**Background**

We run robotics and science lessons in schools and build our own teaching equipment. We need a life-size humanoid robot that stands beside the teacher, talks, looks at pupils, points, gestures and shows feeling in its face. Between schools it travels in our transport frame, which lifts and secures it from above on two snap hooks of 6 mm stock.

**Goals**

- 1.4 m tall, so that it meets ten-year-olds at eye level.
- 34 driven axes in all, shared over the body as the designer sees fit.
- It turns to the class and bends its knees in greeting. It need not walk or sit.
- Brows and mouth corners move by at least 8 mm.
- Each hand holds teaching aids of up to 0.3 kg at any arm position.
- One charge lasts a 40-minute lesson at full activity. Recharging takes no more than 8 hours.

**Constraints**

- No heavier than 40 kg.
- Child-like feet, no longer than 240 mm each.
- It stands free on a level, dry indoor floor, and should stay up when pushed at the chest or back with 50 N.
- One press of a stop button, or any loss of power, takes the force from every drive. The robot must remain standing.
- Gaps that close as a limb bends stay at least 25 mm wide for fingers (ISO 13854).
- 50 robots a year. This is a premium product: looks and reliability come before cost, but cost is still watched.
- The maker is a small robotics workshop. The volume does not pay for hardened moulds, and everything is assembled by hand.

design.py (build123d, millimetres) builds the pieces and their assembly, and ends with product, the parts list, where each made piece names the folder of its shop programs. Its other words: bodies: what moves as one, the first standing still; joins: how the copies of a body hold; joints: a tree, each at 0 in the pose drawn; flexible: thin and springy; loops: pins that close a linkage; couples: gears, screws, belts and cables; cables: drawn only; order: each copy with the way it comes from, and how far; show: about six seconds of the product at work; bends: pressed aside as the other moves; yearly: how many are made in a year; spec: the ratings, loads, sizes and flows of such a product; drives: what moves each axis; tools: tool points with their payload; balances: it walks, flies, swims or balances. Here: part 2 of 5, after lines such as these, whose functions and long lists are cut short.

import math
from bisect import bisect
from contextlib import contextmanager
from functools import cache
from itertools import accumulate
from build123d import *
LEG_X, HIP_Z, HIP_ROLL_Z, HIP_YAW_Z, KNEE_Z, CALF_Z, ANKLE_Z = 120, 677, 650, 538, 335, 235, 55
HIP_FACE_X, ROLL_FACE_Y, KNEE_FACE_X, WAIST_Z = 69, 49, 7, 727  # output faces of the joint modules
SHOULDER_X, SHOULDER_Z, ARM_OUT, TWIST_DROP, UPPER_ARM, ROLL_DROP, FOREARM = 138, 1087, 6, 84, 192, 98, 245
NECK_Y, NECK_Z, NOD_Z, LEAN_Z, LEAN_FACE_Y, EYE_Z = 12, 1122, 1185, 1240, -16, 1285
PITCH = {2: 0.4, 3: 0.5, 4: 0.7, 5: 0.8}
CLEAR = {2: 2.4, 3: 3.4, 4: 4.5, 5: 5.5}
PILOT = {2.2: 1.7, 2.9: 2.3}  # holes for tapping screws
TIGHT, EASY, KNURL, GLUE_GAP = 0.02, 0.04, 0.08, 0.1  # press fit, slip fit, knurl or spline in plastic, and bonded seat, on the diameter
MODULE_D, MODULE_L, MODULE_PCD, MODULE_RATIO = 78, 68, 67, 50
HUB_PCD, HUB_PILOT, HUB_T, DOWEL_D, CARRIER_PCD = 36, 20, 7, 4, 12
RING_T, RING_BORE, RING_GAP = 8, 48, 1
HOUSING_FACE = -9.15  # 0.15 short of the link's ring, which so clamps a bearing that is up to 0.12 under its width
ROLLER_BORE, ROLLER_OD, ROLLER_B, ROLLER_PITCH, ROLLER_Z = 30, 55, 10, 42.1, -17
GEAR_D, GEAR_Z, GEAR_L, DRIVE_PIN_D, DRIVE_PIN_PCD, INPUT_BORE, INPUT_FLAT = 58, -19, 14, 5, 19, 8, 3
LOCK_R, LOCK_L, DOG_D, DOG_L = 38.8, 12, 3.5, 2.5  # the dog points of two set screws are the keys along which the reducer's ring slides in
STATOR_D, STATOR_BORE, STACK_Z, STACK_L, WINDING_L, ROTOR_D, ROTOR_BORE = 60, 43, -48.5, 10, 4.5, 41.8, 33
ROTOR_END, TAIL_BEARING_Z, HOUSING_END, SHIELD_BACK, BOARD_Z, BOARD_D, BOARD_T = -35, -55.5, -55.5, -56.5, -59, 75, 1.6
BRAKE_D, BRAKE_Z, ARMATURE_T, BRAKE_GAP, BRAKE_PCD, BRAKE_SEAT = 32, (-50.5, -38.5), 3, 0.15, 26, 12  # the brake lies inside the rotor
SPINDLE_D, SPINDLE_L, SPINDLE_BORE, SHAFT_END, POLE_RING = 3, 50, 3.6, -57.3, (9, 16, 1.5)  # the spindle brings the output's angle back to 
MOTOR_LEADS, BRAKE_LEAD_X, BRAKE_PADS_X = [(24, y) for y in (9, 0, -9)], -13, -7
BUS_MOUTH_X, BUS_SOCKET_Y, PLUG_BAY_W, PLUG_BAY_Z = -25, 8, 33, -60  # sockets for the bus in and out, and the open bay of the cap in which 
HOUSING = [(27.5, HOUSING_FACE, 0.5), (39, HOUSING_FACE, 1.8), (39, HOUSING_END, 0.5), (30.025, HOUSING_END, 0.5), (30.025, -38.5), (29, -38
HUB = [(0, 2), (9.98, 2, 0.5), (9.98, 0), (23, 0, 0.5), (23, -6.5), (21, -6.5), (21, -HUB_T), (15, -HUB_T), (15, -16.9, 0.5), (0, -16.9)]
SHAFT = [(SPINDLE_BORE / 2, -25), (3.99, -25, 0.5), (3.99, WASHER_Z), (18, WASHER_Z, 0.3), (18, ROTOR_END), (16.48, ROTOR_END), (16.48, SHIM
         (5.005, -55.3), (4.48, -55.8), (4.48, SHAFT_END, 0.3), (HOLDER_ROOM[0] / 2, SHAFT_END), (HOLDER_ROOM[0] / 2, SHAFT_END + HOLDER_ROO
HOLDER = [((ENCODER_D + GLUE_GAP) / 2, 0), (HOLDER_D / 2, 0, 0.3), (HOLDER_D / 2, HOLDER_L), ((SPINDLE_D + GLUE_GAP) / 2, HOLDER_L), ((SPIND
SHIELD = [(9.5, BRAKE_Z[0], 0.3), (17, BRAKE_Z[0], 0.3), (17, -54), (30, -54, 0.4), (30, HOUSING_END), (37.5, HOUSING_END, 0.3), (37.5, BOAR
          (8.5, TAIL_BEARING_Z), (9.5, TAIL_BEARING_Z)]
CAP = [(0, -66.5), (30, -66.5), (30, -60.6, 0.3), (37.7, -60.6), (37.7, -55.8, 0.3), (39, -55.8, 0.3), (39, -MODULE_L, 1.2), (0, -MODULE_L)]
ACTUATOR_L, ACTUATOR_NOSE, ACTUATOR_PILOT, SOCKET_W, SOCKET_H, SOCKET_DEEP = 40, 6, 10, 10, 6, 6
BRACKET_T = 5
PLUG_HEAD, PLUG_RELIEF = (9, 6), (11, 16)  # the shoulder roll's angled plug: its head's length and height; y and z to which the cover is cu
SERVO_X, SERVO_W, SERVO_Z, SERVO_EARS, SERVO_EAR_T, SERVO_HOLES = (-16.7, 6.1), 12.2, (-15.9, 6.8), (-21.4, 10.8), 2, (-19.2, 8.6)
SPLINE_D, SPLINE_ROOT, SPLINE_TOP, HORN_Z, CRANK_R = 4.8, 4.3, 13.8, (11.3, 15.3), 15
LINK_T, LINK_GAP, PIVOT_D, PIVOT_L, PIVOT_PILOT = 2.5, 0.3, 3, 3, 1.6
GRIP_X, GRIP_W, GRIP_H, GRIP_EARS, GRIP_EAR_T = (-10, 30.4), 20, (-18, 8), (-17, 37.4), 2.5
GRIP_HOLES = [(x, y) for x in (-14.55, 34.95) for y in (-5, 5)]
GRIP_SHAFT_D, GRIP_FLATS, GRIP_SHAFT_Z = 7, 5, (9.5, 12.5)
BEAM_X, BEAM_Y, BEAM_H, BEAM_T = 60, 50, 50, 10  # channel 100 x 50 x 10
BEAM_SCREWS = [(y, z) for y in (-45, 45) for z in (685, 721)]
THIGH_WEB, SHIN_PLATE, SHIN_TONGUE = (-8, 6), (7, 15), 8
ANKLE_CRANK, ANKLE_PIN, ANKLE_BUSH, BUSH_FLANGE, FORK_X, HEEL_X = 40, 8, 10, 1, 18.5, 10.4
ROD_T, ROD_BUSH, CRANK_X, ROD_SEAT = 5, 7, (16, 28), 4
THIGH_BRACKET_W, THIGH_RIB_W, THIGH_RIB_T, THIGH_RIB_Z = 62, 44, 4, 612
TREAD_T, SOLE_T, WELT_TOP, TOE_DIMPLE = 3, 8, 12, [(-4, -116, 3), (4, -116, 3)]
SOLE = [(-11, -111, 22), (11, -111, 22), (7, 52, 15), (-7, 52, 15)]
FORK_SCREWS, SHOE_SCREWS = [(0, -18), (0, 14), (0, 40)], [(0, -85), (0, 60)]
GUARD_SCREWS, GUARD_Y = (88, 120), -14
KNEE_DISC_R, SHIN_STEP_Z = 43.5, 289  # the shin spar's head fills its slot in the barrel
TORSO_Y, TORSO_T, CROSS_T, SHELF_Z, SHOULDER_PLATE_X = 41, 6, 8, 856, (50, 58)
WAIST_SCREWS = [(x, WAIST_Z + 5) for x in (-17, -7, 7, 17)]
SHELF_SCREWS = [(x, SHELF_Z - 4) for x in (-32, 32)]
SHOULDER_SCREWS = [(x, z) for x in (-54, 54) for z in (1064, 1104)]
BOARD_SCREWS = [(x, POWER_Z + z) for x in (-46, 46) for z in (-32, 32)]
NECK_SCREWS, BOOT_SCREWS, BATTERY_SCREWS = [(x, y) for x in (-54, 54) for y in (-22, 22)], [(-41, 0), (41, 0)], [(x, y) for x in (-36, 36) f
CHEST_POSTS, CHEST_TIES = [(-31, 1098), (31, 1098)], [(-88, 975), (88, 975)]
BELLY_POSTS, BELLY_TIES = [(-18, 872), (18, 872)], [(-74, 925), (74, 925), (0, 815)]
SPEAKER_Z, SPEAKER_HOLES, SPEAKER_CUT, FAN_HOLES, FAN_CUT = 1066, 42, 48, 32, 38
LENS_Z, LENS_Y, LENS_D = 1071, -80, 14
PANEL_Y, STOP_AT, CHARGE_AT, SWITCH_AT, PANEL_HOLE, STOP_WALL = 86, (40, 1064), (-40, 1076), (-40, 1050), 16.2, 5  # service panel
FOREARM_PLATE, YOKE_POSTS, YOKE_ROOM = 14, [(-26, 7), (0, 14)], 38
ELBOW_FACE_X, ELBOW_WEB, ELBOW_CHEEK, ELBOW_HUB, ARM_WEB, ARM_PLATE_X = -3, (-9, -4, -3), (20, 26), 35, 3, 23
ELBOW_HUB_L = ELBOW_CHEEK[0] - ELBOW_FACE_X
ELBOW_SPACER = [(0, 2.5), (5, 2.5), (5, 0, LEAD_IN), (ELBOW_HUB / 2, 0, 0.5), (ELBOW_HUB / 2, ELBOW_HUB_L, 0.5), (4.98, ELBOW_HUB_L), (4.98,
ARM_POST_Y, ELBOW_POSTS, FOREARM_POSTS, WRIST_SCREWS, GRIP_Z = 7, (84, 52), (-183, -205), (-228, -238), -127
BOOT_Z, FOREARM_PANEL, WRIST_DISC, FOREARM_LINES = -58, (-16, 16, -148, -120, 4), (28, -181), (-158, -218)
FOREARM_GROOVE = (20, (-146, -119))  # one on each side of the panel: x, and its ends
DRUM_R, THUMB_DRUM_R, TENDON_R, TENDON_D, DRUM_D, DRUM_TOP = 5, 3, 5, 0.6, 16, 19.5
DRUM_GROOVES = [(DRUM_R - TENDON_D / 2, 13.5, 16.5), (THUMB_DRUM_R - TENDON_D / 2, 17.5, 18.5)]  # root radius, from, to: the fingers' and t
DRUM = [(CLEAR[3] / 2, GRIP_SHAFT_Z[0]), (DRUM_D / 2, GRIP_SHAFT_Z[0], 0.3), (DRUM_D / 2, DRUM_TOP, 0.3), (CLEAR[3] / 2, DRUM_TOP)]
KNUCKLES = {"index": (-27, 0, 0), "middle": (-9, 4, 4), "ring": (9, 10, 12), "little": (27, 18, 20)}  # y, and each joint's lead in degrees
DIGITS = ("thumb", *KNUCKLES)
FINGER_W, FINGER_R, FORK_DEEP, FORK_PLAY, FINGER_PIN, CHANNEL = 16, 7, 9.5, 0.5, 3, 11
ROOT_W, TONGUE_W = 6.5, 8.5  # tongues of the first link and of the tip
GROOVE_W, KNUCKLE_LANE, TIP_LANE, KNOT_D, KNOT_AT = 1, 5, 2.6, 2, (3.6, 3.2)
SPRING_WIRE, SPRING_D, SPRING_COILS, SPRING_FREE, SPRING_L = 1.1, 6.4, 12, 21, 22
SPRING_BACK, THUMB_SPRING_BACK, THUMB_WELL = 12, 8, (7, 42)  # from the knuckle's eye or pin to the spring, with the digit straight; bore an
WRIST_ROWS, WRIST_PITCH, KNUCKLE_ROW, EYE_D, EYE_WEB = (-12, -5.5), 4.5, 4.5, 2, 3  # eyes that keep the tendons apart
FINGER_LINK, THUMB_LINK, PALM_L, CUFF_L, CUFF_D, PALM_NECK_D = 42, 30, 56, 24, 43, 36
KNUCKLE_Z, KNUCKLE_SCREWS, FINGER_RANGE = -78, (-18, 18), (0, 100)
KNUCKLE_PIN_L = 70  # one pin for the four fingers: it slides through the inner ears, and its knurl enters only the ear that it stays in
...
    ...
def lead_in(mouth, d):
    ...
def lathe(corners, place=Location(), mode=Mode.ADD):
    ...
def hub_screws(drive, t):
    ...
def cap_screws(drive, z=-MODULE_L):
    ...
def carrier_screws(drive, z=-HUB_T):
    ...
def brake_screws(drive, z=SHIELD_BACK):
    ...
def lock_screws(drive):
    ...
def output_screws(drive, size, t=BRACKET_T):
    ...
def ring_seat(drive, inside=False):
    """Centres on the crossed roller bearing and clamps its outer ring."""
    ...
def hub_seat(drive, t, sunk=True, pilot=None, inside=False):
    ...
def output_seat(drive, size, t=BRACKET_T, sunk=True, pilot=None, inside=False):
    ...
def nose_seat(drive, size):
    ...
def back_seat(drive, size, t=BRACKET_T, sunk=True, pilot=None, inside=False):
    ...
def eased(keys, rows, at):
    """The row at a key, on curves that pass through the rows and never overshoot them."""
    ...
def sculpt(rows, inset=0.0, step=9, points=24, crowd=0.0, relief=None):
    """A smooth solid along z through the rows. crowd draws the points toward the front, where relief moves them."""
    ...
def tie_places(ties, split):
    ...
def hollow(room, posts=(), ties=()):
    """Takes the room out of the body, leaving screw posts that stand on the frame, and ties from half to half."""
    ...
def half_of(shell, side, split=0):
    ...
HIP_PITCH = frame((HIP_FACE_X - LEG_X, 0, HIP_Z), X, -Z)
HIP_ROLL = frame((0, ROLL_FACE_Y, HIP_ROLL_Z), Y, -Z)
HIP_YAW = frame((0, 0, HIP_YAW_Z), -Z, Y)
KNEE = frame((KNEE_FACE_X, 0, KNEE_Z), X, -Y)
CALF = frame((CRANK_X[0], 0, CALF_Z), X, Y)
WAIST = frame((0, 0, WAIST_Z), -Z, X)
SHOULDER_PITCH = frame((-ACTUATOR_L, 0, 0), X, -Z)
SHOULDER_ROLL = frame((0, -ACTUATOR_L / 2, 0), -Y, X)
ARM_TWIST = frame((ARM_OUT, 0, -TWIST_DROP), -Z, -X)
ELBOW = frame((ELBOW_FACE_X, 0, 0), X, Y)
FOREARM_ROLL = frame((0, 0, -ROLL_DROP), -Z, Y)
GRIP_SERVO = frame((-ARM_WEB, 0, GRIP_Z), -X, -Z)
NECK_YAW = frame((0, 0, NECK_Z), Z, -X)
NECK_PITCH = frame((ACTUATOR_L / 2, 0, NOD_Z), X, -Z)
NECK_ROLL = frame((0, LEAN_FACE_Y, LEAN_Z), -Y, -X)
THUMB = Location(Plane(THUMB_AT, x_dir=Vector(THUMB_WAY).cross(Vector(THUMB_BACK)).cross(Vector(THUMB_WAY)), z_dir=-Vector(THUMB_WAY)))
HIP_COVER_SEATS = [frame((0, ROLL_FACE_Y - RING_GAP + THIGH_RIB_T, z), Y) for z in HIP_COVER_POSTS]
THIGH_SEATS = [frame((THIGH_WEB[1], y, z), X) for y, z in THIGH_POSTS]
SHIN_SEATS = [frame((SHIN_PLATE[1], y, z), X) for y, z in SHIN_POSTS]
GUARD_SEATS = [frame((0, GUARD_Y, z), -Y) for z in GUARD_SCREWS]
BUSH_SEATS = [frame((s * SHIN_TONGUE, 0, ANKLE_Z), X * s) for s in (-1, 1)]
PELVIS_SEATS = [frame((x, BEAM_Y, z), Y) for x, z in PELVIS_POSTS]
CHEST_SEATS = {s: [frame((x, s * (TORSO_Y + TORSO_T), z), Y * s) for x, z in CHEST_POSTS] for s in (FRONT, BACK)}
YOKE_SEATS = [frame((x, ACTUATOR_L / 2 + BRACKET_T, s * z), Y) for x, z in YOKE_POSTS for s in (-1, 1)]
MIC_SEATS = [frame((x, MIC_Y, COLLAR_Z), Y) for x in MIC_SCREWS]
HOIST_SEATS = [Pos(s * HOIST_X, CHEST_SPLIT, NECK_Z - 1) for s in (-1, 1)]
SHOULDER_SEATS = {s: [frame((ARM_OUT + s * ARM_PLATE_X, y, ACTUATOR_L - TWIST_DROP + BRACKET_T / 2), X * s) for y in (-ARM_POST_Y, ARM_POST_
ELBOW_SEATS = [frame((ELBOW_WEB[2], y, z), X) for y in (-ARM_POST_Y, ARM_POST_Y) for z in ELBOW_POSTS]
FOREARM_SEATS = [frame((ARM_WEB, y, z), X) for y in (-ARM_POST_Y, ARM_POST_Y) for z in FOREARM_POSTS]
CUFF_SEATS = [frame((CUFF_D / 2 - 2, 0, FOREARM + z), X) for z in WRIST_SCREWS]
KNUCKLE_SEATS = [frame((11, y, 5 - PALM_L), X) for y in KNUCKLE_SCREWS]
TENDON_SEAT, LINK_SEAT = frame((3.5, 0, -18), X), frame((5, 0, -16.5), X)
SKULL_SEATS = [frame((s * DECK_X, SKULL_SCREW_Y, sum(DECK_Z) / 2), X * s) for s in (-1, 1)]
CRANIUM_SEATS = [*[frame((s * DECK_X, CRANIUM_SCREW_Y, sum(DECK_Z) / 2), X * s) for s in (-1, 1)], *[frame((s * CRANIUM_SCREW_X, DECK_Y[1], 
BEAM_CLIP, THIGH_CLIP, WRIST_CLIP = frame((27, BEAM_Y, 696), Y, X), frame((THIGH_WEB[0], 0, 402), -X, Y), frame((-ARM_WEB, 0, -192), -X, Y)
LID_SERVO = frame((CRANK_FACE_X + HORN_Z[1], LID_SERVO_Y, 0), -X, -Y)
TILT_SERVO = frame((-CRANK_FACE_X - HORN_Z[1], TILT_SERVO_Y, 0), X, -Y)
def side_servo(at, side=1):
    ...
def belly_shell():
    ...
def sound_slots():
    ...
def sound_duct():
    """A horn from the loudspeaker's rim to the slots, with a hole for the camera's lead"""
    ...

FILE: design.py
@cache
def chest_shell():
    lens, top = frame((0, LENS_Y, LENS_Z), -Y), CHEST[-1][0]
    arch = (ARCH_X**2 + (ARCH_Z - CHEST_END_Z) ** 2) / (2 * (ARCH_Z - CHEST_END_Z))
    panel = prism("y", 40, PANEL_Y, rounded(-62, 62, 948, 1093, 12))
    seam = prism("y", -100, -20, outline(*both_sides([(x, z, r + COLLAR_SEAM_W) for x, z, r in COLLAR]))).cut(cuboid(COLLAR_SEAM_X, FAR, FAR), cuboid(FAR, FAR, (COLLAR_SEAM_TOP, FAR)))
    mic_pad = cuboid(MIC_BAR[0] / 2, (-80, MIC_Y), (COLLAR_Z - 4, COLLAR_Z + 4))
    with BuildPart() as part:
        add(sculpt(CHEST, step=7))
        add(seam.cut(sculpt(CHEST, 1, step=7)), mode=CUT)
        add((sculpt(CHEST, -2.5, step=7) & prism("y", -100, -20, outline(*both_sides(COLLAR)))).cut(cuboid(27, FAR, (1115, 1128))))
        add(Solid.make_loft([Wire([Edge.make_ellipse(a, b, Plane((0, y, z)))]) for z, y, a, b in NECK_RIM]))
        add(panel.fillet(3, panel.faces().sort_by(Axis.Y)[-1].edges()))
        room = sculpt(CHEST, TORSO_WALL, step=7).fuse(prism("y", 40, PANEL_Y - 2, rounded(-59, 59, 951, 1090, 9)))
        room = room.cut(cylinder(lens, LENS_D + 5, -12, 10), cuboid((STOP_AT[0] - 18, 60), (PANEL_Y - STOP_WALL, PANEL_Y), (STOP_AT[1] - 20, 1091)), mic_pad, sound_duct())
        hollow(room, CHEST_SEATS[FRONT] + CHEST_SEATS[BACK], tie_places(CHEST_TIES, CHEST_SPLIT))
        drilled(MIC_SEATS, PILOT[2.2], 5.5)
        block(FAR, FAR, (0, CHEST_END_Z), CUT)
        boss(2 * arch, 0, 120, [frame((0, 0, ARCH_Z - arch), -Y)], CUT)
        boss(66, 70, 130, [frame((0, 0, SHOULDER_Z), X * s) for s in (-1, 1)], CUT)
        add(Solid.extrude(Face(Wire([Edge.make_ellipse(*NECK_OPENING, Plane((0, NECK_Y, top - 11)))])), Z * 20), mode=CUT)
        add([cylinder(lens, LENS_D + 0.1, -10, 10).fuse(cylinder(lens, 8, -13, 0)), *[prism("y", -100, -60, f) for f in sound_slots()],
             *[cylinder(frame((x, 0, COLLAR_Z), -Y), 3, 50, 90) for x in COLLAR_HOLES], *[cylinder(p, HOIST_HOLE, 0, 20) for p in HOIST_SEATS],
             *[prism("z", top - 12, top + 5, outline((s * 46, 24, 4), (s * 62, 24, 4))) for s in (-1, 1)]], mode=CUT)
        vents = [prism("y", 70, 90, outline((-w, z, 1.5), (w, z, 1.5))) for w, zs in ((16, range(1051, 1082, 6)), (40, range(968, 1025, 8))) for z in zs]
        add([*vents, *[cylinder(frame((x, PANEL_Y, z), Y), PANEL_HOLE, -STOP_WALL, 1) for x, z in (STOP_AT, CHARGE_AT)], Pos(SWITCH_AT[0], PANEL_Y, SWITCH_AT[1]) * cuboid(9.6, 3, 6.5)], mode=CUT)
    return part.part


def make_belly_cover(side):
    return half_of(belly_shell(), side)


def make_chest_cover(side):
    return half_of(chest_shell(), side, CHEST_SPLIT)


def boot_top():
    """What lies above the neck boot's slanted rim."""
    return prism("x", -120, 120, outline((-120, 46), (120, 128), (120, 200), (-120, 200)))


def boot_body():
    with BuildPart() as part:
        add(sculpt(NECK_BOOT))
        add([sculpt(NECK_BOOT, -RELIEF) & prism("y", -60, -40, outline(*[(k * THROAT_PITCH, z, THROAT_RIB_W / 2) for z in THROAT_Z])) for k in (-1, 0, 1)])
        block(FAR, FAR, (-FAR, 0), CUT)
    return part.part


def make_neck_boot():
    with BuildPart() as part:
        add(boot_body())
        add(sculpt(NECK_BOOT, BOOT_T), mode=CUT)
        add(boot_top(), mode=CUT)
    return part.part


def make_boot_collar():
    with BuildPart() as part:
        add(sculpt(NECK_BOOT, BOOT_T) & cuboid(FAR, FAR, (0, BEAD_Z[0])))
        add(sculpt(NECK_BOOT, BOOT_T - BEAD) & cuboid(FAR, FAR, BEAD_Z))
        add(sculpt(NECK_BOOT, BOOT_T + WALL).cut(*[prism("z", -10, 3, outline((x, y, 4.5), (1.3 * x, y, 9))) for x, y in BOOT_SCREWS]), mode=CUT)
        boss(CLEAR[3], 0, 3, [Pos(x, y) for x, y in BOOT_SCREWS], CUT)
    return part.part


def make_boot_tie():
    with BuildPart() as part:
        add(sculpt(NECK_BOOT, -1.1) & cuboid(FAR, FAR, (1.5, 6.3)))
        block((48, 56.5), 4, (0, 7.9))
        add(sculpt(NECK_BOOT, 0.2), mode=CUT)
    return part.part


# ---------------------------------------------------------------- covers of the arms
@cache
def yoke_shell():
    lying, back = frame((0, 0, 0), X, Y), ACTUATOR_L / 2
    with BuildPart() as part:
        add(lying * sculpt(YOKE_COVER, step=6))
        hollow(lying * sculpt(YOKE_COVER, 2, step=6), YOKE_SEATS)
        block((-FAR, -50), FAR, FAR, CUT)
        pad("y", -60, back, outline((0, 0, 37.5), (-37, -60), (60, -60), (60, 37.5)), CUT)  # the shoulder cap turns here
        pad("y", 0, 40, outline((26, 0, 6), (40, 0, 6)), CUT)  # cables
    return part.part


def make_yoke_cover(side):
    with BuildPart() as part:
        add(yoke_shell())
        block(FAR, FAR, (0, side * FAR), KEEP)
    return part.part


@cache
def shoulder_shell():
    with BuildPart() as part:
        add(sculpt(SHOULDER_COVER, step=7))
        lathe([(0, 26), (22, 26), (22, 34.5, 1.5), (0, 34.5)], frame((0, 0, 0), -Y))
        add(frame((0, -13, 0), -Y) * Solid.make_sphere(26, angle1=50))
        hollow(sculpt(SHOULDER_COVER, WALL, step=7), SHOULDER_SEATS[-1] + SHOULDER_SEATS[1])
        block(FAR, FAR, (-FAR, 1.5 - TWIST_DROP), CUT)
        block(FAR, (ACTUATOR_L / 2 - 1, FAR), (-YOKE_ROOM, FAR), CUT)
        pad("x", -50, 50, rounded(PLUG_RELIEF[0], 50, -YOKE_ROOM, PLUG_RELIEF[1], 5), CUT)
        boss(12, 0, 40, [frame((0, 0, BOOT_Z), -X)], CUT)
    return part.part


@cache
def elbow_shell():
    with BuildPart() as part:
        add(sculpt(ELBOW_COVER, step=6))
        hollow(sculpt(ELBOW_COVER, 2.2, step=6), ELBOW_SEATS)
        block(FAR, FAR, (UPPER_ARM - TWIST_DROP - 1.5, FAR), CUT)
        boss(57, -ACTUATOR_L, -10, [ELBOW], CUT)
        boss(ELBOW_HUB + 2, 10, 40, [ELBOW], CUT)
    return part.part


@cache
def forearm_shell():
    with BuildPart() as part:
        add(sculpt(FOREARM_COVER, step=5))
        sunk = sculpt(FOREARM_COVER, RELIEF, step=5)
        grooves = [prism("y", -40, 0, outline(*[(s * FOREARM_GROOVE[0], z, 1) for z in FOREARM_GROOVE[1]])) for s in (-1, 1)]
        for recess in (prism("y", -40, 0, rounded(*FOREARM_PANEL)), *grooves, *[cuboid(40, 40, (z, z + 1.5)) for z in FOREARM_LINES]):
            add(recess.cut(sunk), mode=CUT)
        for s in (-1, 1):
            lathe([(0, 20), (WRIST_DISC[0] / 2, 20), (WRIST_DISC[0] / 2, 27.5, 1), (0, 27.5)], frame((0, 0, WRIST_DISC[1]), X * s))
        hollow(sculpt(FOREARM_COVER, 2.2, step=5), FOREARM_SEATS)
        block(FAR, FAR, (CUFF_L - FOREARM + 2, -ROLL_DROP + 2), KEEP)
        pad("y", -40, 40, outline((-17, -112, 2), (17, -112, 2)), CUT)  # vent
        boss(7, 0, 40, [frame((-8, 0, -211), Y)], CUT)  # the hand's cable
    return part.part


def make_shoulder_cover(side):
    return half_of(shoulder_shell(), side)


def make_elbow_cover(side):
    return half_of(elbow_shell(), side)


def make_forearm_cover(side):
    return half_of(forearm_shell(), side)


# ---------------------------------------------------------------- hand
def pin_axis(joint):
    return joint * frame((0, 0, 0), Y)


def finger_fork(joint, tongue):
    """Slot and pin holes for the next link, and a heel that stops it when straight."""
    add(joint * cuboid((0, 5.5), FINGER_W / 2 - 0.5, (-8.8, 0)))
    add(joint * cuboid(20, (tongue + FORK_PLAY) / 2, (-20, FORK_DEEP)), mode=CUT)
    boss(FINGER_PIN - KNURL, -9, 9, [pin_axis(joint)], CUT)


def pulleys(joint, lanes, side):
    """Grooves round the pin, and a socket across them for the cords' knots; side: the way along z in which the piece goes on."""
    core = cylinder(pin_axis(joint), 2 * TENDON_R - TENDON_D, -10, 10)
    add([(joint * cuboid(10, (y - GROOVE_W / 2, y + GROOVE_W / 2), (-10 * side, 6.2 * side))).cut(core) for y in lanes], mode=CUT)
    boss(KNOT_D, -FINGER_W / 2, FINGER_W / 2, [pin_axis(joint * Pos(KNOT_AT[0], 0, KNOT_AT[1] * side))], CUT)


def knuckle_fork(joint):
    finger_fork(joint, ROOT_W)
    pulleys(joint, (-KNUCKLE_LANE, KNUCKLE_LANE), 1)


def finger_tongue(width, lanes):
    """The root of a link: a tongue with its pulleys."""
    pad("y", -width / 2, width / 2, outline((0, 0, FINGER_R - 0.4), (-6.2, -11), (6.2, -11)))
    pulleys(Location(), lanes, -1)
    boss(FINGER_PIN + 0.2, -9, 9, [pin_axis(Location())], CUT)


def cord_clamp(seat, d):
    """The cords come out of the pulley to a screw, round which they are drawn tight and clamped"""
    way_out = seat.position.Z + 3.5
    block((2.8, 4.4), 1, (way_out - 0.5, -KNOT_AT[1]), CUT)
    boss(3, 0, 12, [frame((0, 0, way_out), X)], CUT)
    boss(d, 0, 8, [seat], CUT)
    drilled([seat], PILOT[2.2], 7.5)


def tendon_lane(digit, side):
    """Where the closing (-1) or opening (1) tendon leaves the wrist, and both ends of the straight run in which its spring lies."""
    wrist = Vector(WRIST_ROWS[side > 0], WRIST_PITCH * (DIGITS.index(digit) - 2), -EYE_WEB)
    if digit == "thumb":
        return wrist, *[(THUMB * Pos(side * TENDON_R, 0, z)).position for z in (THUMB_WELL[1], 0)]
    return wrist, wrist, Vector(side * KNUCKLE_ROW, KNUCKLES[digit][0], -PALM_L)


def tendon_eye(under):
    r, flare = EYE_D / 2, 0.6
    lathe([(0, 0), (r + flare, 0), (r, 1), (r, EYE_WEB), (0, EYE_WEB)], under, CUT)


def make_finger_link(length):
    with BuildPart() as part:
        pad("z", -length - FINGER_R, -9, rounded(-FINGER_R, FINGER_R, -FINGER_W / 2, FINGER_W / 2, 3))
        pad("y", -FINGER_W, FINGER_W, outline((0, -length, FINGER_R - 0.2), (FINGER_R + 1, 0), (-FINGER_R - 1, 0)), KEEP)
        finger_tongue(ROOT_W, [0])
        finger_fork(Pos(0, 0, -length), TONGUE_W)
        for s in (-1, 1):
            pad("x", -CHANNEL / 2, CHANNEL / 2, outline((s * 2, 9 - length), (s * 4.3, 9 - length), (s * 5.6, -8), (s * 3.6, -8)), CUT)
        cord_clamp(LINK_SEAT, 4.8)
    return part.part


def make_finger_tip(rows):
    with BuildPart() as part:
        add(sculpt(rows, step=3, points=16))
        finger_tongue(TONGUE_W, (-TIP_LANE, TIP_LANE))
        cord_clamp(TENDON_SEAT, 5.4)
    return part.part


def make_knuckle_block():
    with BuildPart() as part:
        add(sculpt(KNUCKLE_BLOCK, step=4))
        block(FAR, FAR, (-FAR, -66), CUT)
        for y, *_ in KNUCKLES.values():
            pad("y", y - FINGER_W / 2, y + FINGER_W / 2, outline((0, KNUCKLE_Z, FINGER_R), (FINGER_R, -64), (-FINGER_R, -64)))
        for y in KNUCKLE_SCREWS:
            block((-1, 8), (y - 4, y + 4), (-PALM_L, 9 - PALM_L))
        for name, (y, *_) in KNUCKLES.items():
            knuckle_fork(Pos(0, y, KNUCKLE_Z))
            block(CHANNEL / 2 + 0.2, (y - 3, y + 3), (KNUCKLE_Z, -PALM_L - EYE_WEB), CUT)
            for s in (-1, 1):
                tendon_eye(Pos(tendon_lane(name, s)[2]) * FLIP)
        inner = (KNUCKLE_PIN_L - FINGER_W) / 2
        boss(FINGER_PIN + 0.1, -inner, inner, [pin_axis(Pos(0, 0, KNUCKLE_Z))], CUT)
        drilled(KNUCKLE_SEATS, PILOT[2.9], 12)
    return part.part


@cache
def make_palm():
    mound = [(0, FORK_DEEP), (11, FORK_DEEP, 1), *[(12 + k * 0.55 + 0.9 * (k % 2), 18 + 2.5 * k) for k in range(11)], (13, 56), (0, 56)]
    with BuildPart() as part:
        add(sculpt(PALM, step=6))
        block(FAR, FAR, (-PALM_L, 0), KEEP)
        lathe(mound, THUMB)
        add(THUMB * prism("y", -FINGER_W / 2, FINGER_W / 2, outline((0, 0, FINGER_R), (FINGER_R - 1, 12), (1 - FINGER_R, 12))))
        boss(PALM_NECK_D, 0, CUFF_L)
        add(sculpt(PALM, 3, step=6).cut(cuboid(FAR, FAR, (-EYE_WEB, 20)), cuboid((8, 30), 24, (-70, 10 - PALM_L))), mode=CUT)
        block(ARM_WEB, 14.2, (-4, CUFF_L), CUT)  # the wrist spar
        add(cylinder(Location(), PALM_NECK_D - 3, 0, CUFF_L) & cuboid((-15, 0), 2 * WRIST_PITCH + 1.5, FAR), mode=CUT)  # the tendons
        knuckle_fork(THUMB)
        for s in (-1, 1):
            for name in DIGITS:
                tendon_eye(Pos(tendon_lane(name, s)[0]))
            wrist, floor, _ = tendon_lane("thumb", s)
            lathe([(0, FORK_DEEP), (THUMB_WELL[0] / 2, FORK_DEEP), (THUMB_WELL[0] / 2, THUMB_WELL[1] + 1, 2), (0, THUMB_WELL[1] + 1)], THUMB * Pos(s * TENDON_R, 0), CUT)
            boss(EYE_D + 1, 0, (wrist - floor).length - 5, [Location(Plane(floor, z_dir=wrist - floor))], CUT)
        drilled(CUFF_SEATS, CLEAR[3], CUFF_D / 2)
        drilled(KNUCKLE_SEATS, CLEAR[3], 4)
        boss(6.4, 0, 10, KNUCKLE_SEATS, CUT)
    return part.part


def make_tendon_spring():
    with BuildPart() as part:
        boss(SPRING_D, 0, SPRING_L)
        boss(SPRING_D - 2 * SPRING_WIRE, 0, SPRING_L, mode=CUT)
    return part.part


def make_wrist_cuff():
    r = CUFF_D / 2
    with BuildPart() as part:
        lathe([(PALM_NECK_D / 2 + 0.25, 0), (r, 0, 1), (r, 2), (r - 0.7, 2.7), (r, 3.4), (r, CUFF_L, 1), (PALM_NECK_D / 2 + 0.25, CUFF_L, 0.4)])
        drilled(CUFF_SEATS, CLEAR[3], 4)
        boss(6.4, 0, 4, CUFF_SEATS, CUT)
    return part.part


# ---------------------------------------------------------------- skin and shells of the head
def face_relief(x, y, z, inside=False):
    """Where the skin lies in y, with nose, brows, cheeks, lips, chin and the swell of the eyes."""
    _, height, width = eased([r[0] for r in NOSE], NOSE, z)
    y -= height * (0.75 if inside else 1) * math.exp(-((x / (width - 2 * inside)) ** 2))
    y -= sum(h * math.exp(-(((x - s * cx) / sx) ** 2) - ((z - cz) / sz) ** 2) for h, cx, cz, sx, sz in FEATURES[inside:] for s in (-1, 1))
    r, off = LID_R[1] + (0.5 if inside else 2.3), math.hypot(abs(x) - EYE_X, z)
    swell = EYE_Y - (math.sqrt(r * r - off * off) if off < 0.7 * r else 1.4 * r - 0.98 * off - max(off - r, 0) ** 2 / 10)
    return min(y, swell) - max(3 - abs(y - swell), 0) ** 2 / 12


@cache
def face_body():
    ear = Pos(*EAR_AT) * Rot(*EAR_TURN) * sculpt(EAR, step=4, points=16).cut(Pos(5, 1, 3) * sculpt([(z * 0.72, 4 if 0 < k < len(EAR) - 1 else 1, y0 * 0.7, y1 * 0.7, 2) for k, (z, _, y0, y1, _) in enumerate(EAR)], step=4, points=16))
    with BuildPart() as part:
        add(sculpt(HEAD, 0, 3.4, 72, 0.62, face_relief))
        add([ear, ear.mirror(Plane.YZ)])
    return part.part

def anchor_places():
    return [frame((s * x, y, z), -Y) for x, y, z in (BROW_ANCHOR, LIP_ANCHOR, CHIN_ANCHOR) for s in ((-1, 1) if x else (1,))]


@cache
def face_room():
    """The inside of the skin, round its undercut sockets for the studs."""
    studs, neck = [frame(at, -Y) for at in SKIN_MAGNETS] + anchor_places(), STUD_L - STUD_FLANGE_T
    with BuildPart() as part:
        add(sculpt(HEAD, SKIN_T, 3.4, 72, 0.62, lambda x, y, z: face_relief(x, y, z, True)))
        add([cylinder(p, SKIN_BOSS_D, neck - SKIN_LIP, 25).cut(cylinder(p, STUD_D + GLUE_GAP, 0, STUD_L), cylinder(p, STUD_FLANGE + GLUE_GAP, neck, STUD_L)) for p in studs], mode=CUT)
    return part.part


def face_openings():
    w, h = EYE_OPENING[0] / 2, EYE_OPENING[1] / 2
    eye = Face(Wire([Edge.make_three_point_arc((-w, -1), (0, h), (w, -1)), Edge.make_three_point_arc((w, -1), (0, -h), (-w, -1))]))
    eye = eye.fillet_2d(1, eye.vertices())
    with BuildSketch() as mouth:
        SlotArc(Edge.make_three_point_arc((-MOUTH_W / 2, MOUTH_Z + 1.5), (0, MOUTH_Z - 0.5), (MOUTH_W / 2, MOUTH_Z + 1.5)), 1.4)
    return [*[prism("y", -90, EYE_Y - 2, Pos(s * EYE_X, 0) * eye) for s in (-1, 1)], prism("y", -98, -71, mouth.face())]


def before_seam(shift=0.0):
    """All that lies in front of the edge of the face."""
    return prism("x", -120, 120, outline((-140, SEAM[-1][1]), *[(y + shift, z) for y, z in SEAM[::-1]], (-140, SEAM[0][1])))


def make_face_skin():
    with BuildPart() as part:
        add(face_body())
        add(before_seam(), mode=KEEP)
        add(face_room(), mode=CUT)
        add(face_openings(), mode=CUT)
    return part.part


def make_skin_stud():
    with BuildPart() as part:
        lathe(STUD)
    return part.part


def make_cranium():
    with BuildPart() as part:
        add(sculpt(HEAD))
        add(prism("z", 60, 120, outline(*CROWN_DIMPLE)).cut(sculpt(HEAD, RELIEF)), mode=CUT)
        hollow(sculpt(HEAD, WALL), CRANIUM_SEATS)
        add(before_seam(0.5), mode=CUT)
        pad("x", -120, 120, outline((-120, -120), (120, -120), (120, -34), (24, -56), (-120, -56)), CUT)  # the neck
    return part.part


def make_skull():
    magnets = [frame(at, -Y) for at in SKIN_MAGNETS]
    with BuildPart() as part:
        add(sculpt(HEAD, SKIN_T + 0.4))
        hollow(sculpt(HEAD, SKIN_T + 2.8).cut(*[cylinder(p, SKIN_BOSS_D + 5, CUP_DEEP - 2.5, 30).fuse(cylinder(p, CUP_BORE + 4, -MAGNET_T - 2, CUP_DEEP)) for p in magnets]), SKULL_SEATS)
        add(before_seam(-1), mode=KEEP)
        block(FAR, (-FAR, 0), (-41, FAR), KEEP)
        pad("y", -120, -30, rounded(-57, 57, -20, 36, 10), CUT)  # eyes and brows
        boss(SKIN_BOSS_D + 1, CUP_DEEP, 30, magnets, CUT)
        boss(CUP_BORE, -MAGNET_T, CUP_DEEP, magnets, CUT)
        for p in magnets:
            lead_in(p * Pos(0, 0, CUP_DEEP), CUP_BORE)
    return part.part


# ---------------------------------------------------------------- joint module
def make_joint_housing():
    with BuildPart() as part:
        lathe(HOUSING)
        tapped(bolt_circle(Pos(0, 0, HOUSING_FACE), MODULE_PCD), 4, 10)
        tapped(cap_screws(Location(), HOUSING_END), 3, 9)
        boss(5, -LOCK_L, 1, lock_screws(Location()), CUT)
    return part.part


def drive_pins(z):
    return bolt_circle(Pos(0, 0, z), DRIVE_PIN_PCD, 3, 0)


def make_output_hub():
    with BuildPart() as part:
        lathe(HUB)
        drilled(hub_screws(Location(), 0), 5, HUB_T)
        drilled([Pos(HUB_PCD / 2, 0, 0)], DOWEL_D - TIGHT, HUB_T)
        boss(DRIVE_PIN_D + TIGHT, 0, 8, drive_pins(ROLLER_Z), CUT)
        boss(SPINDLE_D - TIGHT, ROLLER_Z, 2, mode=CUT)
        drilled(carrier_screws(Location()), CLEAR[3], ROLLER_B)
        boss(6, 0, 10, carrier_screws(Location()), CUT)
    return part.part


def make_rotor_shaft():
    with BuildPart() as part:
        lathe(SHAFT)
        block((INPUT_FLAT, 6), 6, (GEAR_Z - GEAR_L, 0), CUT)
    return part.part


def make_magnet_holder():
    with BuildPart() as part:
        lathe(HOLDER)
    return part.part


def make_end_shield():
    with BuildPart() as part:
        lathe(SHIELD)
        drilled(cap_screws(Location(), BOARD_Z), CLEAR[3], 6)
        countersunk(brake_screws(Location()), 3, 6)
        boss(4.5, BOARD_Z, -50, [Pos(x, y) for x, y in MOTOR_LEADS], CUT)
        boss(CLEAR[3], BOARD_Z, -50, [Pos(BRAKE_LEAD_X, 0)], CUT)
    return part.part


def make_driver_board():
    with BuildPart() as part:
        boss(BOARD_D, 0, BOARD_T)
        boss(3.2, 0, BOARD_T, bolt_circle(Location(), MODULE_PCD, 3, 0), CUT)
        boss(2.15, 0, BOARD_T, [Pos(x, y) for x, y in MOTOR_LEADS], CUT)
    return part.part


def make_joint_cap():
    with BuildPart() as part:
        lathe(CAP)
        countersunk(cap_screws(Location()), 3, 8)
        pad("z", -MODULE_L, PLUG_BAY_Z, rounded(-MODULE_D, BUS_MOUTH_X + 4, -PLUG_BAY_W / 2, PLUG_BAY_W / 2, 4.5), CUT)
    return part.part


def make_roller_ring(outer):
    p, z0, z1, mid, v = ROLLER_PITCH / 2, ROLLER_Z, ROLLER_Z + ROLLER_B, ROLLER_Z + ROLLER_B / 2, 2.7
    with BuildPart() as part:
        if outer:
            lathe([(p + 0.25, z0), (ROLLER_OD / 2, z0, 0.5), (ROLLER_OD / 2, z1, 0.5), (p + 0.25, z1), (p + 0.25, mid + v), (p + 0.25 + v, mid), (p + 0.25, mid - v)])
        else:
            lathe([(ROLLER_BORE / 2, z0, 0.5), (p - 0.25, z0), (p - 0.25, mid - v), (p - 0.25 + v, mid), (p - 0.25, mid + v), (p - 0.25, z1), (ROLLER_BORE / 2, z1, 0.5)])
    return part.part


def make_gear_ring():
    r, end = (GEAR_D - EASY) / 2, GEAR_Z - GEAR_L
    with BuildPart() as part:
        lathe([(23.5, GEAR_Z), (r, GEAR_Z, 0.6), (r, end, 0.3), (7.3, end), (7.3, end + 3), (23.5, end + 3)])
        add([Rot(0, 0, turn) * cuboid((LOCK_R - LOCK_L, LOCK_R), (DOG_D + EASY) / 2, 50) for turn in (0, 90)], mode=CUT)
    return part.part


def make_gear_carrier():
    with BuildPart() as part:
        lathe([(SPINDLE_BORE / 2, ROLLER_Z), (18, ROLLER_Z, 0.3), (18, GEAR_Z), (23, GEAR_Z), (23, -29.5), (7.3, -29.5), (7.3, -24), (SPINDLE_BORE / 2, -24)])
        drilled(carrier_screws(Location(), ROLLER_Z), 3, 6.6)
        boss(DRIVE_PIN_D, 0, 6.5, drive_pins(ROLLER_Z))
    return part.part


def make_gear_eccentric():
    with BuildPart() as part:
        boss(14, GEAR_Z - GEAR_L, -24.5)
        add(cylinder(Location(), INPUT_BORE, -40, 0).cut(cuboid((INPUT_FLAT + TIGHT, 6), 6, 50)), mode=CUT)
    return part.part


def make_stator():
    r0, r1, z0, z1 = STATOR_BORE / 2, STATOR_D / 2, STACK_Z, STACK_Z + STACK_L
    with BuildPart() as part:
        lathe([(r0, z0), (r1, z0), (r1, z1, 0.4), (r0, z1)])
        lathe([(r0 + 1.3, z0 - WINDING_L, 1.3), (r1 - 1.8, z0 - WINDING_L, 1.3), (r1 - 1.8, z1 + WINDING_L, 1.3), (r0 + 1.3, z1 + WINDING_L, 1.3)])
    return part.part


def make_brake_body():
    low, top = BRAKE_Z[0], BRAKE_Z[1] - ARMATURE_T - BRAKE_GAP
    with BuildPart() as part:
        lathe([(7.5, low), (BRAKE_D / 2, low, 0.3), (BRAKE_D / 2, top, 0.3), (7.5, top)])
        drilled(brake_screws(Location(), low), 3, 5)
    return part.part


def make_ring(bore, outside, length, edge=0.3):
    with BuildPart() as part:
        lathe([(bore / 2, 0, edge), (outside / 2, 0, edge), (outside / 2, length, edge), (bore / 2, length, edge)])
    return part.part


# ---------------------------------------------------------------- pelvis and legs
def make_pelvis_beam():
    with BuildPart() as part:
        block(BEAM_X, BEAM_Y, (WAIST_Z - BEAM_H, WAIST_Z))
        block(FAR, BEAM_Y - BEAM_T, (0, WAIST_Z - BEAM_T), CUT)
        hub_seat(WAIST, BEAM_T)
        tapped([frame((s * BEAM_X, y, z), X * s) for s in (-1, 1) for y, z in BEAM_SCREWS], 5, 14)
        drilled(PELVIS_SEATS, 3, BEAM_T)
        drilled([BEAM_CLIP, Pos(-2 * BEAM_CLIP.position.X, 0) * BEAM_CLIP], 4, BEAM_T)
    return part.part


def hip_plate_screws():
    return [frame((HIP_FACE_X - LEG_X - RING_GAP, y, z), X) for y, z in BEAM_SCREWS]


def make_hip_plate():
    (y, low), (_, high) = BEAM_SCREWS[2:]
    with BuildPart() as part:
        pad("x", BEAM_X - LEG_X, BEAM_X - LEG_X + RING_T, outline(*both_sides([(0, HIP_Z, MODULE_D / 2), (y, low, 7), (y, high, 7)])))
        ring_seat(HIP_PITCH)
        countersunk(hip_plate_screws(), 5, RING_T)
    return part.part


def make_hip_bracket():
    x, back = HIP_FACE_X - LEG_X, ROLL_FACE_Y + RING_T
    low, high = HIP_ROLL_Z - 18, HIP_Z + 22
    with BuildPart() as part:
        pad("x", x, x + RING_T, outline((0, HIP_Z, 31), (ROLL_FACE_Y, low), (back, low), (back, high), (ROLL_FACE_Y, high)))
        pad("y", ROLL_FACE_Y, back, outline((0, HIP_ROLL_Z, 31), (x + RING_T, high), (x, high), (x, low), (x + 16, low - 20, -20)))
        pad("z", low, high, root_fillet(x + RING_T, ROLL_FACE_Y, 1, -1))
        hub_seat(HIP_PITCH, RING_T)
        hub_seat(HIP_ROLL, RING_T, inside=True)
    return part.part


def make_thigh_bracket():
    back, low, w, r = ROLL_FACE_Y - RING_GAP, HIP_YAW_Z + RING_GAP, THIGH_BRACKET_W / 2, MODULE_D / 2
    with BuildPart() as part:
        pad("y", back - RING_T, back, outline(*both_sides([(w, low), (w + 30, low + 76, -30), (0, HIP_ROLL_Z, r)])))
        pad("z", low, low + RING_T, outline(*both_sides([(0, 0, r), (w + 12, 29, -12), (w, back)])))
        pad("y", back, back + THIGH_RIB_T, outline(*both_sides([(THIGH_RIB_W / 2, low), (THIGH_RIB_W / 2 - 6, THIGH_RIB_Z - 6, 6)])))
        pad("x", -w, w, root_fillet(back - RING_T, low + RING_T, -1, 1))
        ring_seat(HIP_ROLL, inside=True)
        ring_seat(HIP_YAW, inside=True)
        drilled(HIP_COVER_SEATS, 3, RING_T + THIGH_RIB_T)
    return part.part


def make_thigh_spar():
    under = HIP_YAW_Z - RING_T
    with BuildPart() as part:
        pad("z", under, HIP_YAW_Z, rounded(-20, 20, -31, 31, 10))
        pad("x", *THIGH_WEB, outline(*both_sides([(0, KNEE_Z, MODULE_D / 2), (63, KNEE_Z + 62, -40), (29, under - 7, -7), (30, under), (30, under + 1)])))
        pad("x", -10, 10, outline((0, 436, 9), (0, 489, 9)), CUT)
        boss(MODULE_D + 2, -20, -RING_GAP - RING_T, [KNEE], CUT)
        ring_seat(KNEE)
        hub_seat(HIP_YAW, RING_T, sunk=False, pilot=3)
        drilled([THIGH_CLIP], 4, 14)
        drilled(THIGH_SEATS, 3, 8)
        drilled(THIGH_SEATS, 3 - PITCH[3], 14)
    return part.part


def make_shin_spar():
    with BuildPart() as part:
        pad("x", -SHIN_TONGUE, SHIN_PLATE[1], outline(*both_sides([(0, ANKLE_Z, -GUARD_Y), (60 - GUARD_Y, 135, -60), (0.5, CALF_Z, 31.5), (38, CALF_Z + 23, -12), (38, SHIN_STEP_Z + 3, -12), (0, KNEE_Z, KNEE_DISC_R)])))
        block((-FAR, SHIN_PLATE[0]), FAR, (SHIN_STEP_Z, FAR), CUT)
        block((SHIN_TONGUE, FAR), FAR, (0, 150), CUT)
        boss(57, -ACTUATOR_L, -ACTUATOR_NOSE, [CALF], CUT)
        hub_seat(KNEE, RING_T)
        nose_seat(CALF, 56)
        boss(ANKLE_BUSH, -10, 10, [frame((0, 0, ANKLE_Z), X)], CUT)
        for mouth in BUSH_SEATS:
            lead_in(mouth, ANKLE_BUSH)
        tapped(SHIN_SEATS + GUARD_SEATS + [Rot(0, 0, 180) * p for p in GUARD_SEATS], 3, 8)
    return part.part


def rod_screw_seats(places, t):
    """The screw's shoulder is let into the piece, so that its neck isn't bent."""
    drilled(places, 5, ROD_SEAT)
    drilled(places[:1], 4, t)


def make_ankle_fork():
    low = TREAD_T + SOLE_T
    with BuildPart() as part:
        pad("x", -FORK_X, FORK_X, outline((-25, low), (32, low), (32, 26), (26, 32, -6), (0, ANKLE_Z, 17)))
        pad("x", -HEEL_X, HEEL_X, outline((20, low), (49, low), (ANKLE_CRANK, ANKLE_Z, 6), (26, 32, -6), (20, 26)))
        block(SHIN_TONGUE + BUSH_FLANGE + 0.1, (-30, 26), (ANKLE_Z - 17, FAR), CUT)
        boss(ANKLE_PIN - TIGHT, -20, 20, [frame((0, 0, ANKLE_Z), X)], CUT)
        rod_screw_seats([frame((s * HEEL_X, ANKLE_CRANK, ANKLE_Z), X * s) for s in (-1, 1)], 2 * HEEL_X)  # one for each leg
        tapped([Pos(x, y, low) * FLIP for x, y in FORK_SCREWS], 5, 10)
    return part.part


def make_ankle_crank():
    t = CRANK_X[1] - CRANK_X[0]
    with BuildPart() as part:
        pad("z", 0, t, outline((0, 0, 18.5), (ANKLE_CRANK, 0, 5.5)))
        output_seat(Location(), 56, t)
        rod_screw_seats([Pos(ANKLE_CRANK, 0) * FLIP], t)
    return part.part


def make_ankle_rod():
    length = CALF_Z - ANKLE_Z
    with BuildPart() as part:
        pad("z", 0, ROD_T, Rot(0, 0, -90) * outline(*both_sides([(0, 0, 6.5), (23.5, 14, -20), (23.5, length - 14, -20), (0, length, 6.5)])))
        boss(ROD_BUSH, 0, ROD_T, [Pos(0, 0), Pos(length, 0)], CUT)
    return part.part


def under_sole(spots):
    return [Pos(x, y, TREAD_T) * FLIP for x, y in spots]


def make_sole():
    with BuildPart() as part:
        pad("z", TREAD_T, TREAD_T + SOLE_T, outline(*SOLE))
        countersunk(under_sole(FORK_SCREWS), 5, SOLE_T)
        drilled(under_sole(SHOE_SCREWS), CLEAR[3], SOLE_T)
    return part.part


def make_tread():
    with BuildPart() as part:
        pad("z", 0, TREAD_T, outline(*[(x, y, r + 5) for x, y, r in SOLE]))
        boss(8, 0, TREAD_T, under_sole(SHOE_SCREWS), CUT)
    return part.part


# ---------------------------------------------------------------- torso frame
def on_torso_plate(spots, side, out=TORSO_T):
    return [frame((x, side * (TORSO_Y + out), z), Y * side) for x, z in spots]


def square_of(pitch):
    return [(x * pitch / 2, SPEAKER_Z + z * pitch / 2) for x in (-1, 1) for z in (-1, 1)]


def make_torso_plate(side):
    ys = sorted((side * TORSO_Y, side * (TORSO_Y + TORSO_T)))
    cut, holes = (SPEAKER_CUT, square_of(SPEAKER_HOLES)) if side == FRONT else (FAN_CUT, square_of(FAN_HOLES) + BELLY_POSTS)
    with BuildPart() as part:
        pad("y", *ys, outline(*both_sides([(19, WAIST_Z + 3.5, 3), (52, 800, -30), (30, 905, 30), (55, 1106, 6)])))
        for z0, z1 in ((886, 944), (964, 1024)):
            pad("y", *ys, rounded(-32, 32, z0, z1, 10), CUT)
        drilled(on_torso_plate([(0, SPEAKER_Z)], side), cut, TORSO_T)
        drilled(on_torso_plate(BELLY_TIES[2:], side), POST_D + 2.5, TORSO_T)
        drilled(on_torso_plate(WAIST_SCREWS + SHELF_SCREWS + SHOULDER_SCREWS, side), CLEAR[4], TORSO_T)
        drilled(on_torso_plate(holes + BOARD_SCREWS + CHEST_POSTS, side), 3, TORSO_T)
    return part.part


def edge_threads(spots):
    tapped(on_torso_plate(spots, FRONT, 0) + on_torso_plate(spots, BACK, 0), 4, 11.5)


def make_waist_plate():
    low = WAIST_Z + RING_GAP
    with BuildPart() as part:
        pad("z", low, low + RING_T, outline(*both_sides([(20, 6 - TORSO_Y, 6), (0.5, 0, MODULE_D / 2), (20, TORSO_Y - 6, 6)])))
        ring_seat(WAIST)
        edge_threads(WAIST_SCREWS)
    return part.part


def battery_screws():
    return [Pos(x, y, SHELF_Z - CROSS_T) * FLIP for x, y in BATTERY_SCREWS]


def make_battery_shelf():
    with BuildPart() as part:
        pad("z", SHELF_Z - CROSS_T, SHELF_Z, rounded(-48, 48, -TORSO_Y, TORSO_Y, 8))
        pad("z", 0, SHELF_Z, rounded(-24, 24, -24, 24, 8), CUT)
        drilled(battery_screws(), CLEAR[4], CROSS_T)
        edge_threads(SHELF_SCREWS)
    return part.part


def make_shoulder_plate():
    top = NECK_Z - ACTUATOR_NOSE
    with BuildPart() as part:
        pad("x", *SHOULDER_PLATE_X, rounded(-TORSO_Y, TORSO_Y, SHOULDER_Z - 31, top, 3))
        back_seat(Pos(SHOULDER_X, 0, SHOULDER_Z) * SHOULDER_PITCH, 56, CROSS_T, sunk=False)
        edge_threads(SHOULDER_SCREWS[2:])
        tapped([Pos(x, y, top) for x, y in NECK_SCREWS[2:]], 4, 8.5)
    return part.part


def make_neck_plate():
    with BuildPart() as part:
        pad("z", NECK_Z - ACTUATOR_NOSE, NECK_Z - 1, outline(*both_sides([(50, -26, 12), (HOIST_X, CHEST_SPLIT, 7), (50, 24, 12), (0, NECK_Y, 50)])))
        nose_seat(Pos(0, NECK_Y) * NECK_YAW, 46)
        countersunk([Pos(x, y, NECK_Z - 1) for x, y in NECK_SCREWS], 4, BRACKET_T)
        drilled([Pos(x, NECK_Y + y, NECK_Z - 1) for x, y in BOOT_SCREWS], 3, BRACKET_T)
        drilled(HOIST_SEATS, 5, BRACKET_T)
        pad("z", 0, NECK_Z, outline((-9, NECK_Y - 36, 6), (9, NECK_Y - 36, 6)), CUT)  # the head's cables
    return part.part


# ---------------------------------------------------------------- arm frame
def make_shoulder_yoke():
    x, y, w = -ACTUATOR_L, ACTUATOR_L / 2, 14
    with BuildPart() as part:
        pad("x", x, x + BRACKET_T, outline((0, 0, 19), (y, -w), (y + BRACKET_T, -w), (y + BRACKET_T, w), (y, w)))
        pad("y", y, y + BRACKET_T, outline((0, 0, 23), (x + 8, w + 20, -20), (x, w), (x, -w), (x + 8, -w - 20, -20)))
        output_seat(SHOULDER_PITCH, 56)
        back_seat(SHOULDER_ROLL, 56, inside=True)
        drilled(YOKE_SEATS, 3, BRACKET_T)
    return part.part


def make_arm_bracket():
    y, z, w = -ACTUATOR_L / 2 - BRACKET_T, ACTUATOR_L - TWIST_DROP, 14
    with BuildPart() as part:
        pad("y", y, y + BRACKET_T, outline((0, 0, 20), (ARM_OUT - w, z + BRACKET_T), (ARM_OUT - w, z), (ARM_OUT + w, z), (ARM_OUT + w, z + BRACKET_T)))
        pad("z", z, z + BRACKET_T, Pos(ARM_OUT, 0) * outline(*both_sides([(w, y), (w + 6, y + 6, -6), (ARM_PLATE_X, y + 12.5), (ARM_PLATE_X, 13), (12, 22)])))
        output_seat(SHOULDER_ROLL, 56, inside=True)
        back_seat(ARM_TWIST, 46, sunk=False)
        tapped(SHOULDER_SEATS[-1] + SHOULDER_SEATS[1], 3, 7)
    return part.part


def make_elbow_spar():
    top = UPPER_ARM - TWIST_DROP
    under = top - BRACKET_T
    with BuildPart() as part:
        boss(46, under, top)
        pad("x", ELBOW_WEB[0], ELBOW_WEB[2], outline(*both_sides([(0, 0, 28.5), (25, 35, -12), (19, under - 6, -6), (20, under), (20, under + 1)])))
        block((ELBOW_WEB[1], FAR), FAR, (-FAR, 27), CUT)
        nose_seat(ELBOW, 56)
        output_seat(frame((0, 0, top), -Z), 46, sunk=False, pilot=2.5)
        drilled(ELBOW_SEATS, 3, ELBOW_WEB[2] - ELBOW_WEB[0])
    return part.part


def make_elbow_hub():
    with BuildPart() as part:
        lathe(ELBOW_SPACER)
        drilled(output_screws(Location(), 56, ELBOW_HUB_L), CLEAR[4], ELBOW_HUB_L)
    return part.part


def make_forearm_spar():
    low = ACTUATOR_L - ROLL_DROP
    top = low + FOREARM_PLATE
    with BuildPart() as part:
        pad("z", low, top, outline((-0.5, 0, 27.5), (ELBOW_CHEEK[0], -21), (ELBOW_CHEEK[1], -21), (ELBOW_CHEEK[1], 21), (ELBOW_CHEEK[0], 21)))
        pad("x", -40, 40, outline(*both_sides([(30, low), (30, low + 2), (19, top)])), KEEP)
        pad("x", *ELBOW_CHEEK, outline(*both_sides([(19, top - 1), (19, top), (19 + 12 * 0.74, top + 12 * 0.68, -12), (0, 0, 22)])))
        output_seat(ELBOW * Pos(0, 0, ELBOW_HUB_L), 56, ELBOW_CHEEK[1] - ELBOW_CHEEK[0])
        back_seat(FOREARM_ROLL, 56, FOREARM_PLATE, sunk=False, pilot=2.5)
    return part.part


def grip_screws(rise=0):
    return [GRIP_SERVO * Pos(x, y, rise) for x, y in GRIP_HOLES]


def make_wrist_spar():
    under, window = -ROLL_DROP - BRACKET_T, GRIP_W / 2 + 3.4
    with BuildPart() as part:
        boss(44, under, -ROLL_DROP)
        pad("x", -ARM_WEB, ARM_WEB, outline(*both_sides([(10, 3 - FOREARM, 4), (34, -176, -20), (9, -154, 10), (9, -121, 10), (20, under - 6, -6), (21, under), (21, under + 1)])))
        add(GRIP_SERVO * prism("z", -7, 1, rounded(GRIP_X[0] - 0.6, GRIP_X[1] + 0.6, -window, window, 3.4)), mode=CUT)
        output_seat(FOREARM_ROLL, 56, sunk=False, pilot=2.5)
        drilled(FOREARM_SEATS + grip_screws() + [frame((ARM_WEB, 0, z), X) for z in WRIST_SCREWS], 3, 2 * ARM_WEB)
        drilled([WRIST_CLIP], 4, 2 * ARM_WEB)
    return part.part


def spline_socket(servo=Location()):
    boss(SPLINE_ROOT - KNURL, HORN_Z[0], SPLINE_TOP, [servo], CUT)
    boss(CLEAR[2], SPLINE_TOP, HORN_Z[1], [servo], CUT)
    boss(4.6, HORN_Z[1], 25, [servo], CUT)


def make_tendon_drum():
    with BuildPart() as part:
        lathe(DRUM)
        for root, low, high in DRUM_GROOVES:
            lathe([(root, low), (DRUM_D, low), (DRUM_D, high), (root, high)], mode=CUT)
        block(GRIP_FLATS / 2 + TIGHT, DRUM_D, GRIP_SHAFT_Z, CUT)
        boss(1.6, 0, DRUM_TOP, bolt_circle(Location(), DRUM_D - 3.8, 2, 0), CUT)  # the tendons are knotted here
    return part.part


# ---------------------------------------------------------------- neck and face mechanism
def make_neck_bracket():
    x, w = -ACTUATOR_L / 2 - BRACKET_T, 17
    with BuildPart() as part:
        pad("z", NECK_Z, NECK_Z + BRACKET_T, outline((0, 0, w), (x, w), (x, -w)))
        pad("x", x, x + BRACKET_T, outline(*both_sides([(w, NECK_Z), (w + 20, NECK_Z + 25, -20), (0, NOD_Z, 23)])))
        output_seat(NECK_YAW, 46, sunk=False)
        back_seat(NECK_PITCH, 46, inside=True)
    return part.part


def make_neck_link():
    x, y = ACTUATOR_L / 2 + BRACKET_T, LEAN_FACE_Y + ACTUATOR_L + BRACKET_T
    low, high = NOD_Z + 2, NOD_Z + 34
    with BuildPart() as part:
        pad("x", x - BRACKET_T, x, outline((0, NOD_Z, 17), (y - BRACKET_T, low - 6, -6), (y, low), (y, high + 6), (y - BRACKET_T, high + 6), (y - BRACKET_T - 6, high + 5, -6)))
        pad("y", y - BRACKET_T, y, outline((x, low), (x, LEAN_Z - 12), (0, LEAN_Z, 23), (x - 12, low + 8, 8)))
        output_seat(NECK_PITCH, 46, inside=True)
        back_seat(NECK_ROLL, 46, inside=True)
    return part.part


HEAD_ROLL = Pos(0, NECK_Y, -EYE_Z) * NECK_ROLL


def make_head_plate():
    y = NECK_Y + LEAN_FACE_Y
    with BuildPart() as part:
        pad("y", y - HEAD_PLATE_T, y, outline((0, LEAN_Z - EYE_Z, 17), (17, DECK_Z[0]), (-17, DECK_Z[0])))
        output_seat(HEAD_ROLL, 46, HEAD_PLATE_T, sunk=False)
        tapped([Pos(x, y, DECK_Z[0]) for x, y in DECK_SCREWS], 3, 7)
    return part.part

def make_head_deck():
    t = DECK_Z[1] - DECK_Z[0]
    with BuildPart() as part:
        pad("z", *DECK_Z, outline(*both_sides([(DECK_X - 2, DECK_Y[0] + 2, 2), (DECK_X - 8, 42, 8), (32, DECK_Y[1] - 8, 8)])))
        boss(GROMMET_D, *DECK_Z, [Pos(x, y) for x, y in GROMMETS], CUT)
        drilled([Pos(x, y, DECK_Z[1]) for x, y in DECK_SCREWS], CLEAR[3], t)
        drilled([Pos(x, y, DECK_Z[1]) for x, y in FRAME_SCREWS + FACE_POSTS], 3, t)
        tapped(SKULL_SEATS + CRANIUM_SEATS, 3, 7)
    return part.part


def face_servos():
    return [LID_SERVO, TILT_SERVO, side_servo(JAW_SERVO), *[side_servo(at, s) for at in (BROW_SERVO, LIP_SERVO) for s in (-1, 1)]]


def gum():
    return outline((-14, TEETH_Y - 12), (-7, TEETH_Y - 20), (7, TEETH_Y - 20), (14, TEETH_Y - 12), (4, TEETH_Y - 5), (-4, TEETH_Y - 5))


def make_face_frame():
    low, top, front = DECK_Z[0] - 0.3, DECK_Z[1], DECK_Y[0] - 0.3
    wall = outline((-45, -63), (-9.5, -63), (-9.5, low), (front, low), (front, top), (54, top), (54, 9), (-13, 9), (-13, FRAME_TOP), (-49, FRAME_TOP), (-49, 23), (-29, 23), (-29, -23), (-45, -23))
    with BuildPart() as part:
        block(WALL_X[1], (2, 54), (top, top + 3))
        block(WALL_X[1], (EYE_Y - 3.5, -42), (-27, -23))
        block(4, (TEETH_Y - 10, TEETH_Y - 5), (MOUTH_Z + TEETH_H + 1, -24))
        pad("z", MOUTH_Z + TEETH_H + 1, MOUTH_Z + TEETH_H + 4, gum())
        for s in (-1, 1):
            pad("x", *sorted(s * x for x in WALL_X), wall)
            pad("x", *sorted((s * 11, s * (CRANK_FACE_X - LINK_GAP))), outline((EYE_Y, 0, 3.5), (EYE_Y - 3.5, -24), (EYE_Y + 3.5, -24)))
        boss(9, 0, 8, [side_servo(JAW_SERVO, -1)])
        boss(3 - KNURL, -4, 8, [side_servo(JAW_SERVO, -1)], CUT)
        boss(2 - KNURL, -20, 20, [frame((0, EYE_Y, 0), X)], CUT)
        for servo in face_servos():
            add(servo * cuboid((SERVO_X[0] - 0.25, SERVO_X[1] + 0.25), SERVO_W / 2 + 0.25, 8), mode=CUT)
            boss(PILOT[2.2], -8, 8, [servo * Pos(x, 0) for x in SERVO_HOLES], CUT)
        drilled([Pos(x, y, top + 3) for x, y in FRAME_SCREWS], CLEAR[3], 3)
    return part.part


def make_eyeball():
    with BuildPart() as part:
        Sphere(EYE_R, rotation=(90, 0, 0))
        block(FAR, (5, FAR), FAR, CUT)
        pad("z", -7, -3, outline((0, CRANK_R, 2.8), (-4, 3), (4, 3)))
        pad("z", -2.2, 2.2, outline((0, 0, 4.2), (11, 6), (-11, 6)), CUT)
        boss(IRIS_D + 0.1, 6.5, EYE_R, [frame((0, 0, 0), -Y)], CUT)
        boss(2.1, -EYE_R, EYE_R, mode=CUT)
        boss(PIVOT_PILOT, -7, -3, [Pos(0, CRANK_R)], CUT)
        boss(1.6, -8, 6, [frame((2.8, 0, 3.8), Y)], CUT)  # the camera's lead
    return part.part


def make_eye_camera():
    with BuildPart() as part:
        Sphere(EYE_R, rotation=(90, 0, 0))
        boss(IRIS_D, 6.5, 2 * EYE_R, [frame((0, 0, 0), -Y)], KEEP)
    return part.part
